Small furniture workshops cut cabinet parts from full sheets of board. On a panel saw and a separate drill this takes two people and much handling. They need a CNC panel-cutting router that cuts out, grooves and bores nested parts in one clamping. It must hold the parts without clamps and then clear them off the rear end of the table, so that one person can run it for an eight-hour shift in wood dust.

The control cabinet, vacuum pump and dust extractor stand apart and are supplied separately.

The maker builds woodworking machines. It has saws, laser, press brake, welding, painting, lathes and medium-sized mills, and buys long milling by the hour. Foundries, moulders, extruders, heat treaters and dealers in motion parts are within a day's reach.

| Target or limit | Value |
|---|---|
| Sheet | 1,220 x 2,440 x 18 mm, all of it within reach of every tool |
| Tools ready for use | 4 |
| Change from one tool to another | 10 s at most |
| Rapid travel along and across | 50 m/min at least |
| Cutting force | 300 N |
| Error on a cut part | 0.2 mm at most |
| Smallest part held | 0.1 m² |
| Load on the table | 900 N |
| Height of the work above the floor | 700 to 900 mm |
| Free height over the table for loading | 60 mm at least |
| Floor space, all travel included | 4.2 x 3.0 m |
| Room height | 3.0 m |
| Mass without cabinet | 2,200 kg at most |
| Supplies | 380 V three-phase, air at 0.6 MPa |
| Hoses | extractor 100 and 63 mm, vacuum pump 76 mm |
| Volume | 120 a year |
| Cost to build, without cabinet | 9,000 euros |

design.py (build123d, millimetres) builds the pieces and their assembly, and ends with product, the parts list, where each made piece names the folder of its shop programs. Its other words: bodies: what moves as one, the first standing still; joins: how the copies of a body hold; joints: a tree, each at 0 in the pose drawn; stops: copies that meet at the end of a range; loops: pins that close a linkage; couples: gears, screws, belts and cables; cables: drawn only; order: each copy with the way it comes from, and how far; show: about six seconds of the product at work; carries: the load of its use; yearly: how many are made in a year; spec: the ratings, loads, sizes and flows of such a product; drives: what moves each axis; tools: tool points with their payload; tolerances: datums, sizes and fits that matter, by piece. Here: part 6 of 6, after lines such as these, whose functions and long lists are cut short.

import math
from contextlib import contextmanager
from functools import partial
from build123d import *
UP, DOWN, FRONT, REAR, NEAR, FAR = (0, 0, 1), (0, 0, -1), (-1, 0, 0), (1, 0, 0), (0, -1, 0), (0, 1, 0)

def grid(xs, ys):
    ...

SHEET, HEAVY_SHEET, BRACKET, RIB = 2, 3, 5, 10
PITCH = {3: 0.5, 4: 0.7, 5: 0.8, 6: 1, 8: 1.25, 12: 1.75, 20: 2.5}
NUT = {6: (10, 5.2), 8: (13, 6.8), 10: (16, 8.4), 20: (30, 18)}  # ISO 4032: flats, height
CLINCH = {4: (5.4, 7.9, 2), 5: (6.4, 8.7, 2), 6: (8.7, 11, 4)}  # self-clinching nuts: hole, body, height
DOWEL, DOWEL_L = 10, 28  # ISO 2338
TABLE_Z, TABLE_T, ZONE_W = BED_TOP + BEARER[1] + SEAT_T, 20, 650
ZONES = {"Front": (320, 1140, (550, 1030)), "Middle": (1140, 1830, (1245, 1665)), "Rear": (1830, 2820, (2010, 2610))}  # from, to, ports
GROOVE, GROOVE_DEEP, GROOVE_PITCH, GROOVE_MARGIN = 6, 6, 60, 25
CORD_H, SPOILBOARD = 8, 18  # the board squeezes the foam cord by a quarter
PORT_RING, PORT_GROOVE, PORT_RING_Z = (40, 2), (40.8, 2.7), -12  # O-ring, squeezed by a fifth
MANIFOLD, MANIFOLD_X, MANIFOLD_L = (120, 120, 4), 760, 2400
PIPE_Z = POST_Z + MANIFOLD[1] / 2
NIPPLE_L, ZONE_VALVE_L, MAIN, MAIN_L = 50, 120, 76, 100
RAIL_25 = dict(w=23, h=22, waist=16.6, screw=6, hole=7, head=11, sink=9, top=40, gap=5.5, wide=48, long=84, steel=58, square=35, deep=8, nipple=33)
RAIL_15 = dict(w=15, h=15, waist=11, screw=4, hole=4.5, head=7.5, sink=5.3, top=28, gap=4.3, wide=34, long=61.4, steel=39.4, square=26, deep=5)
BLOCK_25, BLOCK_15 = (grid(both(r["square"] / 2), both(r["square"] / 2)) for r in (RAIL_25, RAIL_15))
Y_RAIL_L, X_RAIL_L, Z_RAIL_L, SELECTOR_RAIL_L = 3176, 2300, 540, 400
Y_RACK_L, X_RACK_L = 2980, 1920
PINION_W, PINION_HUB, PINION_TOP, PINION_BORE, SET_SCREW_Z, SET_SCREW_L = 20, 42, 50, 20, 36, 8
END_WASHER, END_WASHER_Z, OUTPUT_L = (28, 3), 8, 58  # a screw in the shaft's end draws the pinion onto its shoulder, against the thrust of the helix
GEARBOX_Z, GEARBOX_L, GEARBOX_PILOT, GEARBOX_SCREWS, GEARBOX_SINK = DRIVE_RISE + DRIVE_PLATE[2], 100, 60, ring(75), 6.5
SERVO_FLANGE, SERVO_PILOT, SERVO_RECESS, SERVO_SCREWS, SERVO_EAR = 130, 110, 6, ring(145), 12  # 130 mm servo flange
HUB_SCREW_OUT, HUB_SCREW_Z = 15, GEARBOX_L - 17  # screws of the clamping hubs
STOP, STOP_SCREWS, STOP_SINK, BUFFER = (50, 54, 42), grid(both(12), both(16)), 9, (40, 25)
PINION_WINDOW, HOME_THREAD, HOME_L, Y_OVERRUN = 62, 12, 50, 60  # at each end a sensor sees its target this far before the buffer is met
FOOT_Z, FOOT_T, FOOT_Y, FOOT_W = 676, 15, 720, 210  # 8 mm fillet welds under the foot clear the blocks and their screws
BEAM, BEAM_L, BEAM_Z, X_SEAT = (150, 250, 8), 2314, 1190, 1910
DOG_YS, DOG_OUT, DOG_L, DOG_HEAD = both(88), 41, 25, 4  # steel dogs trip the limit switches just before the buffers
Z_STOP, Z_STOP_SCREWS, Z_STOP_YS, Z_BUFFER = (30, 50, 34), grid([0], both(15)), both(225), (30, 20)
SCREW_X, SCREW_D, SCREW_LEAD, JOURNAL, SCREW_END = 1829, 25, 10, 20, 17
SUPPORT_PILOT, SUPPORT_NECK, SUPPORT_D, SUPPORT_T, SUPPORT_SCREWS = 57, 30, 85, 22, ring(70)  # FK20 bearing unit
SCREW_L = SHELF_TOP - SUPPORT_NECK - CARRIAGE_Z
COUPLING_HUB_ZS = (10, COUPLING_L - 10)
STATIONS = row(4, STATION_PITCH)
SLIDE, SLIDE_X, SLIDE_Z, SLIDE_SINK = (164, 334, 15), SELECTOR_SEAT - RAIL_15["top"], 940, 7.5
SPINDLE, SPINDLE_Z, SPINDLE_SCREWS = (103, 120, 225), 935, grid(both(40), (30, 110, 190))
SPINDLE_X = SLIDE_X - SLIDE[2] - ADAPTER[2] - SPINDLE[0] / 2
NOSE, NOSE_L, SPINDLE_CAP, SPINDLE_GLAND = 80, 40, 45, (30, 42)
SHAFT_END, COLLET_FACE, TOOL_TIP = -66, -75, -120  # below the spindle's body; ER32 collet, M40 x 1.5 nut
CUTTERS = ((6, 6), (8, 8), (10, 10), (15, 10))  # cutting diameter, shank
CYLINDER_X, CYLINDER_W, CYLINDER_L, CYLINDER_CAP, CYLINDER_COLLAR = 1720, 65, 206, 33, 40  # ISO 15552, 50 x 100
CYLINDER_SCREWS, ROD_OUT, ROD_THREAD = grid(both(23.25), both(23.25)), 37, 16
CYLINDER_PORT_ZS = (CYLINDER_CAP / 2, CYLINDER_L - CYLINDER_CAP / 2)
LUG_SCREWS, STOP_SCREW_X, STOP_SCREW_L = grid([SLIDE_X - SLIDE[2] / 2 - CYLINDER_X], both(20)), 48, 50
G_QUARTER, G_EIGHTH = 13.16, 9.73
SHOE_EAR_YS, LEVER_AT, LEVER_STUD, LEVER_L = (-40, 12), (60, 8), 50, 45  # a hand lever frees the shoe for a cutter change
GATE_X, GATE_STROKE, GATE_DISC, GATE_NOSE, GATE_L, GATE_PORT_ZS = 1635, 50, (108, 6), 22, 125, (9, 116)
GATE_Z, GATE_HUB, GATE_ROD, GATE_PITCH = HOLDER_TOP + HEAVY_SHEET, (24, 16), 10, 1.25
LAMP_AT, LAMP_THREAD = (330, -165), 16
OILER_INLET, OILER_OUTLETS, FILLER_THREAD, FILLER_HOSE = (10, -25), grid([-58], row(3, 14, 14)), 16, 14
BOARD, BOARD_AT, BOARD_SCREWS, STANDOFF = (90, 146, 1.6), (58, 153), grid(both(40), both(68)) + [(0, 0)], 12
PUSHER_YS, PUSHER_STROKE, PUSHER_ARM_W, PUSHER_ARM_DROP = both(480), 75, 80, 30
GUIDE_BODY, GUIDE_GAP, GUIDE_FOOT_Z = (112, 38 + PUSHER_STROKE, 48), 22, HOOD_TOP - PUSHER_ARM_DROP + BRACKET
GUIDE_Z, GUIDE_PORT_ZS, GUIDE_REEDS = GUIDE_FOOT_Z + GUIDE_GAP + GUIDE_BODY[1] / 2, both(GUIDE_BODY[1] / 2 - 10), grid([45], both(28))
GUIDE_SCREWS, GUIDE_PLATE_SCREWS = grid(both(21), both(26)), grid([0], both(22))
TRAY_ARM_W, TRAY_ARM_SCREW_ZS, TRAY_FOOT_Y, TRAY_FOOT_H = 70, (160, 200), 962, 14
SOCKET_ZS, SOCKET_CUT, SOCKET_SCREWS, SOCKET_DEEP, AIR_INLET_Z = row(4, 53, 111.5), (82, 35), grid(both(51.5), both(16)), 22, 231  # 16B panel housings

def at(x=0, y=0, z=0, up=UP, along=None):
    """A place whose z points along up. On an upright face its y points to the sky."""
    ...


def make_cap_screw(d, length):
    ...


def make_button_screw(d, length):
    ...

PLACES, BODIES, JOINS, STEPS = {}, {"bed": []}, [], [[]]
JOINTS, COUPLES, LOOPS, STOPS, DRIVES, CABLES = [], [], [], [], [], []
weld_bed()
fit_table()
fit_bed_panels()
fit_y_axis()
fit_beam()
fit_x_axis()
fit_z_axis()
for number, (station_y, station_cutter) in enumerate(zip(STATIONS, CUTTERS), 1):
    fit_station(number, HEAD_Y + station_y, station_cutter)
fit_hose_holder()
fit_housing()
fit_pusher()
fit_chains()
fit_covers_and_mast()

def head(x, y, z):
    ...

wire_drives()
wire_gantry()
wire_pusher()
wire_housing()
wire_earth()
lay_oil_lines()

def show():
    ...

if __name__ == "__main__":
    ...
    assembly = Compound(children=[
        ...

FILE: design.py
        *[place * piece for piece in [make_button_screw(5, 10)] for place in PLACES["Button screw M5x10"]],  # Button screw M5x10
        *[place * piece for piece in [make_button_screw(4, 6)] for place in PLACES["Button screw M4x6"]],  # Button screw M4x6
        *[place * piece for piece in [make_cap_screw(6, 20)] for place in PLACES["Cap screw M6x20"]],  # Cap screw M6x20
        *[place * piece for piece in [make_cap_screw(8, 35)] for place in PLACES["Cap screw M8x35"]],  # Cap screw M8x35
        *[place * piece for piece in [make_cap_screw(6, 22)] for place in PLACES["Cap screw M6x22"]],  # Cap screw M6x22
        *[place * piece for piece in [make_cap_screw(8, 25)] for place in PLACES["Cap screw M8x25"]],  # Cap screw M8x25
        *[place * piece for piece in [make_cap_screw(12, 30)] for place in PLACES["Cap screw M12x30"]],  # Cap screw M12x30
        *[place * piece for piece in [make_cap_screw(4, 30)] for place in PLACES["Cap screw M4x30"]],  # Cap screw M4x30
        *[place * piece for piece in [make_cap_screw(6, 30)] for place in PLACES["Cap screw M6x30"]],  # Cap screw M6x30
        *[place * piece for piece in [make_cap_screw(6, 25)] for place in PLACES["Cap screw M6x25"]],  # Cap screw M6x25
        *[place * piece for piece in [make_button_screw(5, 12)] for place in PLACES["Button screw M5x12"]],  # Button screw M5x12
        *[place * piece for piece in [make_cap_screw(8, 40)] for place in PLACES["Cap screw M8x40"]],  # Cap screw M8x40
        *[place * piece for piece in [make_cap_screw(8, 30)] for place in PLACES["Cap screw M8x30"]],  # Cap screw M8x30
        *[place * piece for piece in [make_cap_screw(5, 16)] for place in PLACES["Cap screw M5x16"]],  # Cap screw M5x16
        *[place * piece for piece in [make_cap_screw(8, 140)] for place in PLACES["Cap screw M8x140"]],  # Cap screw M8x140
        *[place * piece for piece in [make_cap_screw(4, 20)] for place in PLACES["Cap screw M4x20"]],  # Cap screw M4x20
        *[place * piece for piece in [make_cap_screw(4, 12)] for place in PLACES["Cap screw M4x12"]],  # Cap screw M4x12
        *[place * piece for piece in [make_cap_screw(8, 20)] for place in PLACES["Cap screw M8x20"]],  # Cap screw M8x20
        *[place * piece for piece in [make_cap_screw(5, 30)] for place in PLACES["Cap screw M5x30"]],  # Cap screw M5x30
        *[place * piece for piece in [make_cap_screw(6, 12)] for place in PLACES["Cap screw M6x12"]],  # Cap screw M6x12
        *[place * piece for piece in [make_cap_screw(4, 35)] for place in PLACES["Cap screw M4x35"]],  # Cap screw M4x35
        *[place * piece for piece in [make_cap_screw(5, 14)] for place in PLACES["Cap screw M5x14"]],  # Cap screw M5x14
        *[place * piece for piece in [make_cap_screw(3, 6)] for place in PLACES["Cap screw M3x6"]],  # Cap screw M3x6
        *[place * piece for piece in [make_button_screw(4, 8)] for place in PLACES["Button screw M4x8"]],  # Button screw M4x8
        *[place * piece for piece in [make_cap_screw(5, 12)] for place in PLACES["Cap screw M5x12"]],  # Cap screw M5x12
        *[place * piece for piece in [make_cap_screw(6, 60)] for place in PLACES["Cap screw M6x60"]],  # Cap screw M6x60
        *[place * piece for piece in [make_cap_screw(4, 25)] for place in PLACES["Cap screw M4x25"]],  # Cap screw M4x25
        *[place * piece for piece in [make_cap_screw(4, 10)] for place in PLACES["Cap screw M4x10"]],  # Cap screw M4x10
        *[place * piece for piece in [make_cap_screw(4, 16)] for place in PLACES["Cap screw M4x16"]],  # Cap screw M4x16
        *[place * piece for piece in [make_cap_screw(5, 20)] for place in PLACES["Cap screw M5x20"]],  # Cap screw M5x20
        *[place * piece for piece in [make_cap_screw(5, 60)] for place in PLACES["Cap screw M5x60"]],  # Cap screw M5x60
        *[place * piece for piece in [make_cap_screw(8, 45)] for place in PLACES["Cap screw M8x45"]],  # Cap screw M8x45
        *[place * piece for piece in [make_button_screw(6, 16)] for place in PLACES["Button screw M6x16"]],  # Button screw M6x16
    ])


# ---------------------------------------------------------------- the product
WHITE, PURPLE, ANODISED = "#f1f2f4 paint", "#6d3899 paint", "anodised aluminium"
S235, DC01, ALLOY_STEEL, ALUMINIUM, RUBBER = "mild steel S235", "steel DC01", "alloy steel 42CrMo4", "aluminium 6061-T6", "rubber EPDM"


def made(material, finish, *names):
    return {name: {"folder": name.lower().replace(" ", "_"), "material": material, "finish": finish} for name in names}


def thread(male, d, pitch, start, end, place=Location()):
    return [{"male": male, "d": d, "pitch": pitch, "from": list((place * Pos(0, 0, start)).position), "to": list((place * Pos(0, 0, end)).position)}]


def tapped(face, points, d, depth, pitch=None):
    return [thread(False, d, pitch or PITCH[d], 0, -depth, face * Pos(x, y))[0] for x, y in points]


def hub_thread(z):
    return thread(False, 5, PITCH[5], -0.75, -12, at(HUB_SCREW_OUT, 0, z, FAR))


def bought(name, material, finish, grams, threads=()):
    return {"bought": name, "material": material, "finish": finish, "grams": grams, **({"threads": threads} if threads else {})}


def guide_unit(name, size, length):
    sold, rail_grams, block_grams, holes_at = (("25", "26.5"), 3.21, 510, BLOCK_25) if size is RAIL_25 else (("15", "11.4"), 1.45, 180, BLOCK_15)
    unit = f"profile rail and carriage {sold[0]}, standard, {length} long, {sold[1]} kN"
    return {f"{name} rail": bought(unit, "bearing steel", "ground steel", round(rail_grams * length)),
            f"{name} block": bought(unit, "bearing steel", "ground steel", block_grams, tapped(at(z=size["top"]), holes_at, size["screw"], size["deep"]))}


def rack_unit(axis, length):
    unit = f"helical rack and pinion set, module 1.5, 30 teeth, {length} long, hardened and ground"
    return {f"{axis} rack": bought(unit, "steel C45", "blackened steel", round(3.4 * length)),
            f"{axis} pinion": bought(unit, "alloy steel 42CrMo4", "ground steel", 380, tapped(at(PINION_HUB / 2, up=REAR), [(0, SET_SCREW_Z)], 6, SET_SCREW_L))}


SERVO = "AC servo motor 850 W, 200 V, 5.4 N m, 130 flange, 17-bit encoder"
BRAKE_SERVO = SERVO + ", 24 V spring brake"
GEARBOX = "planetary gearbox 90, 5:1, for a 130 flange"
BALL_SCREW = f"ball screw and nut 25 x 10, thread {SCREW_L} long, 29 kN"
SUPPORT = "fixed bearing unit FK20, paired angular-contact bearings"
SPINDLE_UNIT = "air-cooled spindle motor 6 kW, 380 V, 18000 rpm, ER32"
SELECTOR = "air cylinder to ISO 15552, bore 50, stroke 100, with two reed switches, 1178 N at 6 bar"
GATE = "mini air cylinder, bore 25, stroke 50, threaded at both ends, 295 N at 6 bar"
PUSHER = f"guided air cylinder 32 x {PUSHER_STROKE}, with two reed switches, 480 N at 6 bar"
ROLLER_TRACK = "roller track 36 high, 290 long, with three 28 mm rollers"
CHAIN = "cable drag chain 38 x 100, pitch 66, R125"

product = {
    "name": "Four-spindle CNC nesting router 1325",
    "yearly": 120,
    "pieces": {
        **made(S235, WHITE, "Sole", "Leg", "Toe", "Near sill", "Far sill", "Tie", "Cross member", "Post", "Side beam", "Plain bearer", "Drilled bearer", "Edge bearer", "Bearer cap", "Y pad",
               "Manifold", "Manifold cap", "Manifold outlet cap", "Vacuum main", "Manifold nipple", "Tray arm", "Tow bracket", "Chain arm", "Pusher arm",
               "Side plate", "Far side plate", "Y striker", "Column foot", "Foot rib", "Column", "Column gusset", "Column flange",
               "Beam", "Diaphragm", "Beam cap", "Beam seat", "X rail pad", "X rack pad", "Hose spigot", "Holder brace", "Funnel outlet", "Mast foot", "Mast tube", "Mast ring", "Shoe collar"),
        **made(DC01, WHITE, "Front panel", "Ledge strip", "Rear panel", "Deck side", "Y tray", "Connector hood", "Connector side", "Connector plate", "Connector front", "Connector lid",
               "X tray", "Bulkhead", "Holder trough", "Near cheek", "Far cheek", "Holder lid",
               "Pinion guard", "Housing side", "Housing roof", "Pusher hood", "Hood end", "Funnel side", "Funnel back", "Funnel roof", "Shoe wall", "Shoe floor", "Shoe roof"),
        **made(DC01, PURPLE, "Side skirt", "Fascia", "Drive cover", "Drive cover top", "Far cover top"),
        **made(S235, "zinc steel", "Stop block", "Switch target", "Drive plate", "Rod lug", "Clamp bar"),
        **made(ALLOY_STEEL, "blackened steel", "Anvil"),
        **made(ALUMINIUM, ANODISED, "Carriage plate", "X striker", "Drive shelf", "Top shelf", "Screw foot", "Nut housing", "Motor seat", "Z plate", "Slide plate", "Spindle adapter",
               "Cylinder bracket", "Gate disc", "Pusher hanger", "Z stop", "Z striker"),
        **made(ALUMINIUM, WHITE, "Knee"),
        **made("phenolic laminate", "#2e2e30 plastic", "Front zone plate", "Middle zone plate", "Rear zone plate"),
        **made("PVC", "#e4e4e0 plastic", "Vacuum port", "Branch pipe", "Riser pipe", "Front zone pipe", "Middle zone pipe", "Rear zone pipe"),
        **made("acetal (POM)", "white plastic", "Pusher strip"),
        **made(RUBBER, "black rubber", "Cable clamp"),
        **made("acrylic", "#1d222b plastic", "Window pane"),
        **made("FR4", "green", "Junction board"),

        **guide_unit("Y", RAIL_25, Y_RAIL_L), **guide_unit("X", RAIL_25, X_RAIL_L), **guide_unit("Z", RAIL_25, Z_RAIL_L), **guide_unit("Selector", RAIL_15, SELECTOR_RAIL_L),
        **rack_unit("Y", Y_RACK_L), **rack_unit("X", X_RACK_L),
        "Servo stator": bought(SERVO, "aluminium", "black paint", 4200),
        "Servo rotor": bought(SERVO, "steel", "bright steel", 1300),
        "Brake servo stator": bought(BRAKE_SERVO, "aluminium", "black paint", 6100),
        "Brake servo rotor": bought(BRAKE_SERVO, "steel", "bright steel", 1400),
        "Gearbox case": bought(GEARBOX, "steel", "grey paint", 2700, tapped(at(up=DOWN), GEARBOX_SCREWS, 6, 13) + tapped(at(z=GEARBOX_L), SERVO_SCREWS, 8, 16)),
        "Gearbox output": bought(GEARBOX, "steel", "bright steel", 800, thread(False, 6, PITCH[6], -OUTPUT_L, 16 - OUTPUT_L)),
        "Gearbox input": bought(GEARBOX, "steel", "bright steel", 350, hub_thread(HUB_SCREW_Z)),
        "Gearbox hub screw": bought(GEARBOX, "steel", "blackened steel", 4, thread(True, 5, PITCH[5], 0, -16)),
        "Parallel key": bought("parallel key DIN6885 A 6 x 6 x 28, steel C45", "steel C45", "bright steel", 7.55),
        "Ball screw": bought(BALL_SCREW, "bearing steel", "bright steel", 2350, thread(True, JOURNAL, 1, SCREW_L + SUPPORT_NECK + SUPPORT_T - 2, SCREW_L + SUPPORT_NECK + SUPPORT_T + 14)),
        "Ball nut": bought(BALL_SCREW, "bearing steel", "grey steel", 572),
        "Support housing": bought(SUPPORT, "steel", "blackened steel", 1000),
        "Support bearing rings": bought(SUPPORT, "bearing steel", "bright steel", 200),
        "Bearing lock nut": bought("bearing lock nut M20 x 1", "steel", "blackened steel", 45, thread(False, JOURNAL, 1, 0, 11)),
        "Foot bearing outer ring": {"bought": "BEARING 6004"},
        "Foot bearing inner ring": {"bought": "BEARING 6004"},
        "Coupling": bought("clamping jaw coupling 44 x 60, bores 17 and 19", "aluminium", "aluminium", 190, sum(map(hub_thread, COUPLING_HUB_ZS), [])),
        **{name: bought(f"polyurethane stop buffer {d} x {length}, 90 Shore A, with steel stud M8", "rubber (polyurethane) on steel", "#b9a23a rubber", grams, thread(True, 8, PITCH[8], 0, -20))
           for name, (d, length), grams in (("Buffer", BUFFER, 60), ("Z buffer", Z_BUFFER, 32))},
        "End washer": bought("shaft end washer 28 x 3 for M6", "steel C45", "blackened steel", 13.7),
        "Port ring": {"bought": "ORING {}x{}".format(*PORT_RING)},
        "Clamping lever": bought(f"adjustable clamping lever M6 x {LEVER_STUD}, lever {LEVER_L} mm, zinc", "zinc", "black paint", 44, thread(True, 6, PITCH[6], 0, -LEVER_STUD)),
        "Spindle body": bought(SPINDLE_UNIT, "aluminium", ANODISED, 11500, tapped(at(SPINDLE[0] / 2, 0, SLIDE_Z - SPINDLE_Z, REAR), SPINDLE_SCREWS, 8, 16)),
        "Spindle cowl": bought(SPINDLE_UNIT, "PA6-GF30", "black plastic", 600),
        "Spindle shaft": bought(SPINDLE_UNIT, "steel", "ground steel", 3900, thread(True, 40, 1.5, SHAFT_END, SHAFT_END + 18)),
        "Collet nut": bought("collet nut ER32, M40 x 1.5", "steel", "blackened steel", 140, thread(False, 40, 1.5, 4, 23)),
        **{f"Collet {shank}": bought(f"spring collet ER32, bore {shank}", "spring steel", "ground steel", 150) for _, shank in CUTTERS},
        **{f"Cutter {d}": bought(f"carbide-tipped router bit {d}, two flutes, shank {shank}", "tool steel", "bright steel", round(0.3 * shank ** 2 + 0.1 * d ** 2)) for d, shank in CUTTERS},
        "Brush": bought("strip brush ring 150 x 48", "PA6", "#a9834f plastic", 90),
        "Hose clamp": bought("worm-drive hose clip 90 to 110", "stainless steel", "stainless steel", 35),
        "Selector cylinder": bought(SELECTOR, "aluminium", ANODISED, 1135, tapped(at(up=DOWN), CYLINDER_SCREWS, 8, 16) + tapped(at(0, CYLINDER_W / 2, up=FAR), grid([0], CYLINDER_PORT_ZS), G_QUARTER, 10, 1.337)),
        "Selector rod": bought(SELECTOR, "chromed steel C45", "chrome", 615, thread(True, ROD_THREAD, 1.5, 0, -32)),
        "Gate cylinder": bought(GATE, "stainless steel", "stainless steel", 190, thread(True, GATE_NOSE, 1.5, 0, -20) + tapped(at(15, up=REAR), grid([0], GATE_PORT_ZS), G_EIGHTH, 7, 0.907)),
        "Gate rod": bought(GATE, "stainless steel", "chrome", 100, thread(True, GATE_ROD, GATE_PITCH, -28, -50)),
        "Gate cylinder nut": bought("cylinder mounting nut M22 x 1.5", "steel", "zinc steel", 35, thread(False, GATE_NOSE, 1.5, 0, 10)),
        "Pusher cylinder": bought(PUSHER, "aluminium", ANODISED, 1350, tapped(at(z=GUIDE_BODY[2] / 2), grid([0], GUIDE_PORT_ZS), G_EIGHTH, 7, 0.907)),
        "Pusher rods": bought(PUSHER, "steel", "chrome", 1260, tapped(at(z=12), GUIDE_PLATE_SCREWS, 6, 12)),
        "Large air elbow": bought("push-in elbow with flow control G1/4, 6 mm tube", "brass", "nickel", 25, thread(True, G_QUARTER, 1.337, 0, -6)),
        "Small air elbow": bought("push-in elbow with flow control G1/8, 6 mm tube", "brass", "nickel", 15, thread(True, G_EIGHTH, 0.907, 0, -6)),
        "Large check valve": bought("pilot-operated check valve with flow control G1/4, 6 mm tubes", "brass", "nickel", 55, thread(True, G_QUARTER, 1.337, 0, -6)),
        "Small check valve": bought("pilot-operated check valve with flow control G1/8, 6 mm tubes", "brass", "nickel", 38, thread(True, G_EIGHTH, 0.907, 0, -6)),
        "Air tee": bought("push-in run tee with 6 mm stem, for 6 mm tube", "PBT-GF30", "black plastic", 6),
        "Air inlet": bought("bulkhead air coupling M16 x 1.5", "brass", "nickel", 50, thread(True, 16, 1.5, 0, -SOCKET_DEEP)),
        "Air splitter": bought("push-in Y fitting with 8 mm stem, for 8 and 6 mm tube", "PBT-GF30", "black plastic", 12),
        "Valve island": bought("pneumatic valve island, eight 5/2 solenoid valves, 24 V DC 2.5 W each", "aluminium", "aluminium", 1600),
        "Pusher valve": bought("pneumatic solenoid valve 5/2 with push-in ports, 24 V DC 2.5 W", "aluminium", "aluminium", 130),
        "Zone valve": bought("PVC true-union vacuum valve DN40, 50 mm sockets, solenoid 24 V DC 8 W", "PVC", "grey plastic", 1100),
        "Pipe elbow": bought("PVC elbow 50, solvent sockets", "PVC", "#e4e4e0 plastic", 150),
        "Pipe corner": bought("PVC three-way elbow 50, solvent sockets", "PVC", "#e4e4e0 plastic", 190),
        "Oil pump": bought("automatic oiler 0.5 l, three outlets, 24 V DC 12 W", "PA6", "#d9c98a plastic", 1500),
        "Oil filler": bought("bulkhead oil filler cup with cap, M16 x 1.5", "aluminium", "aluminium", 35, thread(True, FILLER_THREAD, 1.5, 0, -14)),
        "Oil distributor": bought("oil metering distributor, four outlets for 4 mm tube", "aluminium", "aluminium", 80),
        "Z oil distributor": bought("oil metering distributor, five outlets for 4 mm tube", "aluminium", "aluminium", 95),
        "Power socket": bought("heavy-duty panel socket connector 16B, keyed, 16 contacts and earth, 830 V 40 A", "aluminium", "grey paint", 220),
        "Cabinet socket": bought("heavy-duty panel socket connector 16B, keyed, 72 contacts and earth, 250 V 10 A", "aluminium", "grey paint", 220),
        "Chain entry plate": bought("cable entry plate with grommet membrane, 130 x 50, 18 ways, IP65", "PA6-GF30", "grey plastic", 60),
        "Side entry plate": bought("cable entry plate with grommet membrane, 100 x 34, 7 ways, IP65", "PA6-GF30", "grey plastic", 35),
        "Home sensor": bought("inductive proximity sensor M12, 24 V DC", "brass", "nickel", 30, thread(True, HOME_THREAD, 1, 0, 42)),
        "Limit switch": bought("inductive limit sensor, block type, 8 mm range, 24 V DC", "PBT-GF30", "#55574f plastic", 70),
        "Sensor hub": bought("sensor junction box, twelve M8 sockets, 24 V DC", "PBT-GF30", "black plastic", 90),
        "Status lamp": bought("LED status lamp on a pole, 24 V DC 2 W", "aluminium", "#d7dade plastic", 160, thread(True, LAMP_THREAD, 1.5, 0, -14)),
        "Chain link": bought(CHAIN, "PA6-GF30", "#3c3a38 plastic", 130),
        "Chain fixed end": bought(CHAIN, "PA6-GF30", "#3c3a38 plastic", 100),
        "Chain moving end": bought(CHAIN, "PA6-GF30", "#3c3a38 plastic", 100),
        "Earth terminal": bought("tinned ring terminal for M6, 6 mm2 earth wire", "copper", "tin", 3),
        "Tube plug": bought("ribbed plug for round tube 25 x 2", "TPE", "white plastic", 4),
        "Lock washer": bought("toothed lock washer DIN6798 for M6", "spring steel", "zinc steel", 0.35),
        "Spacer sleeve": bought("steel spacer sleeve 10 x 40, bore 5.3", "steel", "zinc steel", 17.7),
        **{f"{name} seat": {"bought": "steel-filled epoxy resin for casting guideway seats", "material": "epoxy resin", "finish": "grey paint"} for name in ("Y", "X rail", "X rack", "Table", "Cored table")},
        **{f"{zone} sealing cord": {"bought": f"foam rubber sealing cord {GROOVE} x {CORD_H}, ring for the {zone.lower()} zone", "material": "foam", "finish": "black rubber"} for zone in ZONES},
        "Grommet": bought("rubber grommet for a 30 mm hole, 30 x 24, 2 mm panel", "rubber", "black rubber", 4),
        "Blind grommet": bought("closed rubber grommet for a 30 mm hole, 2 mm panel", "rubber", "black rubber", 5),
        "Service grommet": bought("rubber grommet for a 36 mm hole, 8 mm wall", "rubber", "black rubber", 5),
        "Lead grommet": bought("rubber grommet for an 11 mm hole, 8 mm wall", "rubber", "black rubber", 1.5),
        **{name: {"bought": f"clip-on rubber edge trim, U section for {t} mm, cut to the {name.split()[0].lower()} opening", "material": "rubber", "finish": "black rubber"}
           for name, t in (("Beam trim", BEAM[2]), ("Foot trim", FOOT_T), ("Lane trim", HEAVY_SHEET), ("Trunk trim", SHEET))},
        "Roller track": bought(ROLLER_TRACK, "galvanised steel", "zinc steel", 350),
        "Roller": bought(ROLLER_TRACK, "PP", "#d9b81e plastic", 13),
        "Tray foot": bought("all-steel machine foot, stud M10 x 60, sole 50", "steel", "zinc steel", 130, thread(True, 10, 1.5, TRAY_FOOT_H, TRAY_FOOT_H + 60)),
        "Standoff": bought("hexagon standoff M3 x 12, male and female", "brass", "nickel", 3, thread(True, 3, PITCH[3], 0, -6) + thread(False, 3, PITCH[3], STANDOFF, STANDOFF - 7)),
        "Levelling pad": bought("machine levelling pad 150", "cast iron", "#17503a paint", 2400),
        "Levelling screw": {"bought": "ISO4017 M20x80"},
        "Stop screw": {"bought": f"ISO4017 M8x{STOP_SCREW_L}"},
        "Set screw": {"bought": f"ISO4026 M6x{SET_SCREW_L}"},
        "Switch dog": {"bought": f"ISO4017 M6x{DOG_L}"},
        "Sealing washer M6": {"bought": "NYLON M6"},
        **{f"Washer M{d}": {"bought": f"ISO7089 M{d}"} for d in (5, 8, 12)},
        **{f"Clinch nut M{d}": {"bought": f"CLINCH M{d}"} for d in CLINCH},
        "Dowel": {"bought": f"ISO2338 {DOWEL}x{DOWEL_L}"},
        **{f"Nut M{d}": {"bought": f"ISO4032 M{d}"} for d in NUT},
        **{f"Thin nut M{d}": {"bought": f"ISO4035 M{d}x{pitch}"} for d, pitch in ((10, 1.25), (12, 1), (16, 1.5))},
        **{name: {"bought": f"ISO4762 {name.split()[-1]}"} for name in PLACES if name.startswith("Cap screw")},
        **{name: {"bought": f"ISO7380 {name.split()[-1]}", "finish": "zinc steel"} for name in PLACES if name.startswith("Button screw")},
    },
    "bodies": BODIES,
    "joins": JOINS,
    "tolerances": {"together": [["Column flange", "Beam seat"], ["Carriage plate", "Top shelf"], ["Carriage plate", "Screw foot"], ["Slide plate", "Spindle adapter"]]},
    "joints": JOINTS,
    "couples": COUPLES,
    "loops": LOOPS,
    "stops": STOPS,
    "drives": DRIVES,
    "tools": [{"on": f"Cutter {d}-1", "at": head(SPINDLE_X, y, SPINDLE_Z + TOOL_TIP), "payload_kg": 1} for (d, _), y in zip(CUTTERS, STATIONS)],
    "cables": CABLES,
    "order": STEPS[0],
    "show": show(),
    "carries": [{"on": [f"{zone} zone plate-{k}" for zone in ZONES for k in (1, 2)], "newtons": 900}],  # a sheet on its spoilboard
    "spec": {"grams": 1_850_000, "volts": 380,
             "loads": [{"on": "Spindle body-1", "newtons": 300, "way": REAR, "at": head(SPINDLE_X, STATIONS[0], SPINDLE_Z - NOSE_L)}],  # the cut
             "flows": [{"of": "air", "bar": 0.8, "in": [ZONES["Front"][2][0], -ZONE_W / 2, TABLE_Z], "out": [MANIFOLD_X + MANIFOLD_L + MAIN_L - 5, 0, PIPE_Z], "bore": 30}]},
}
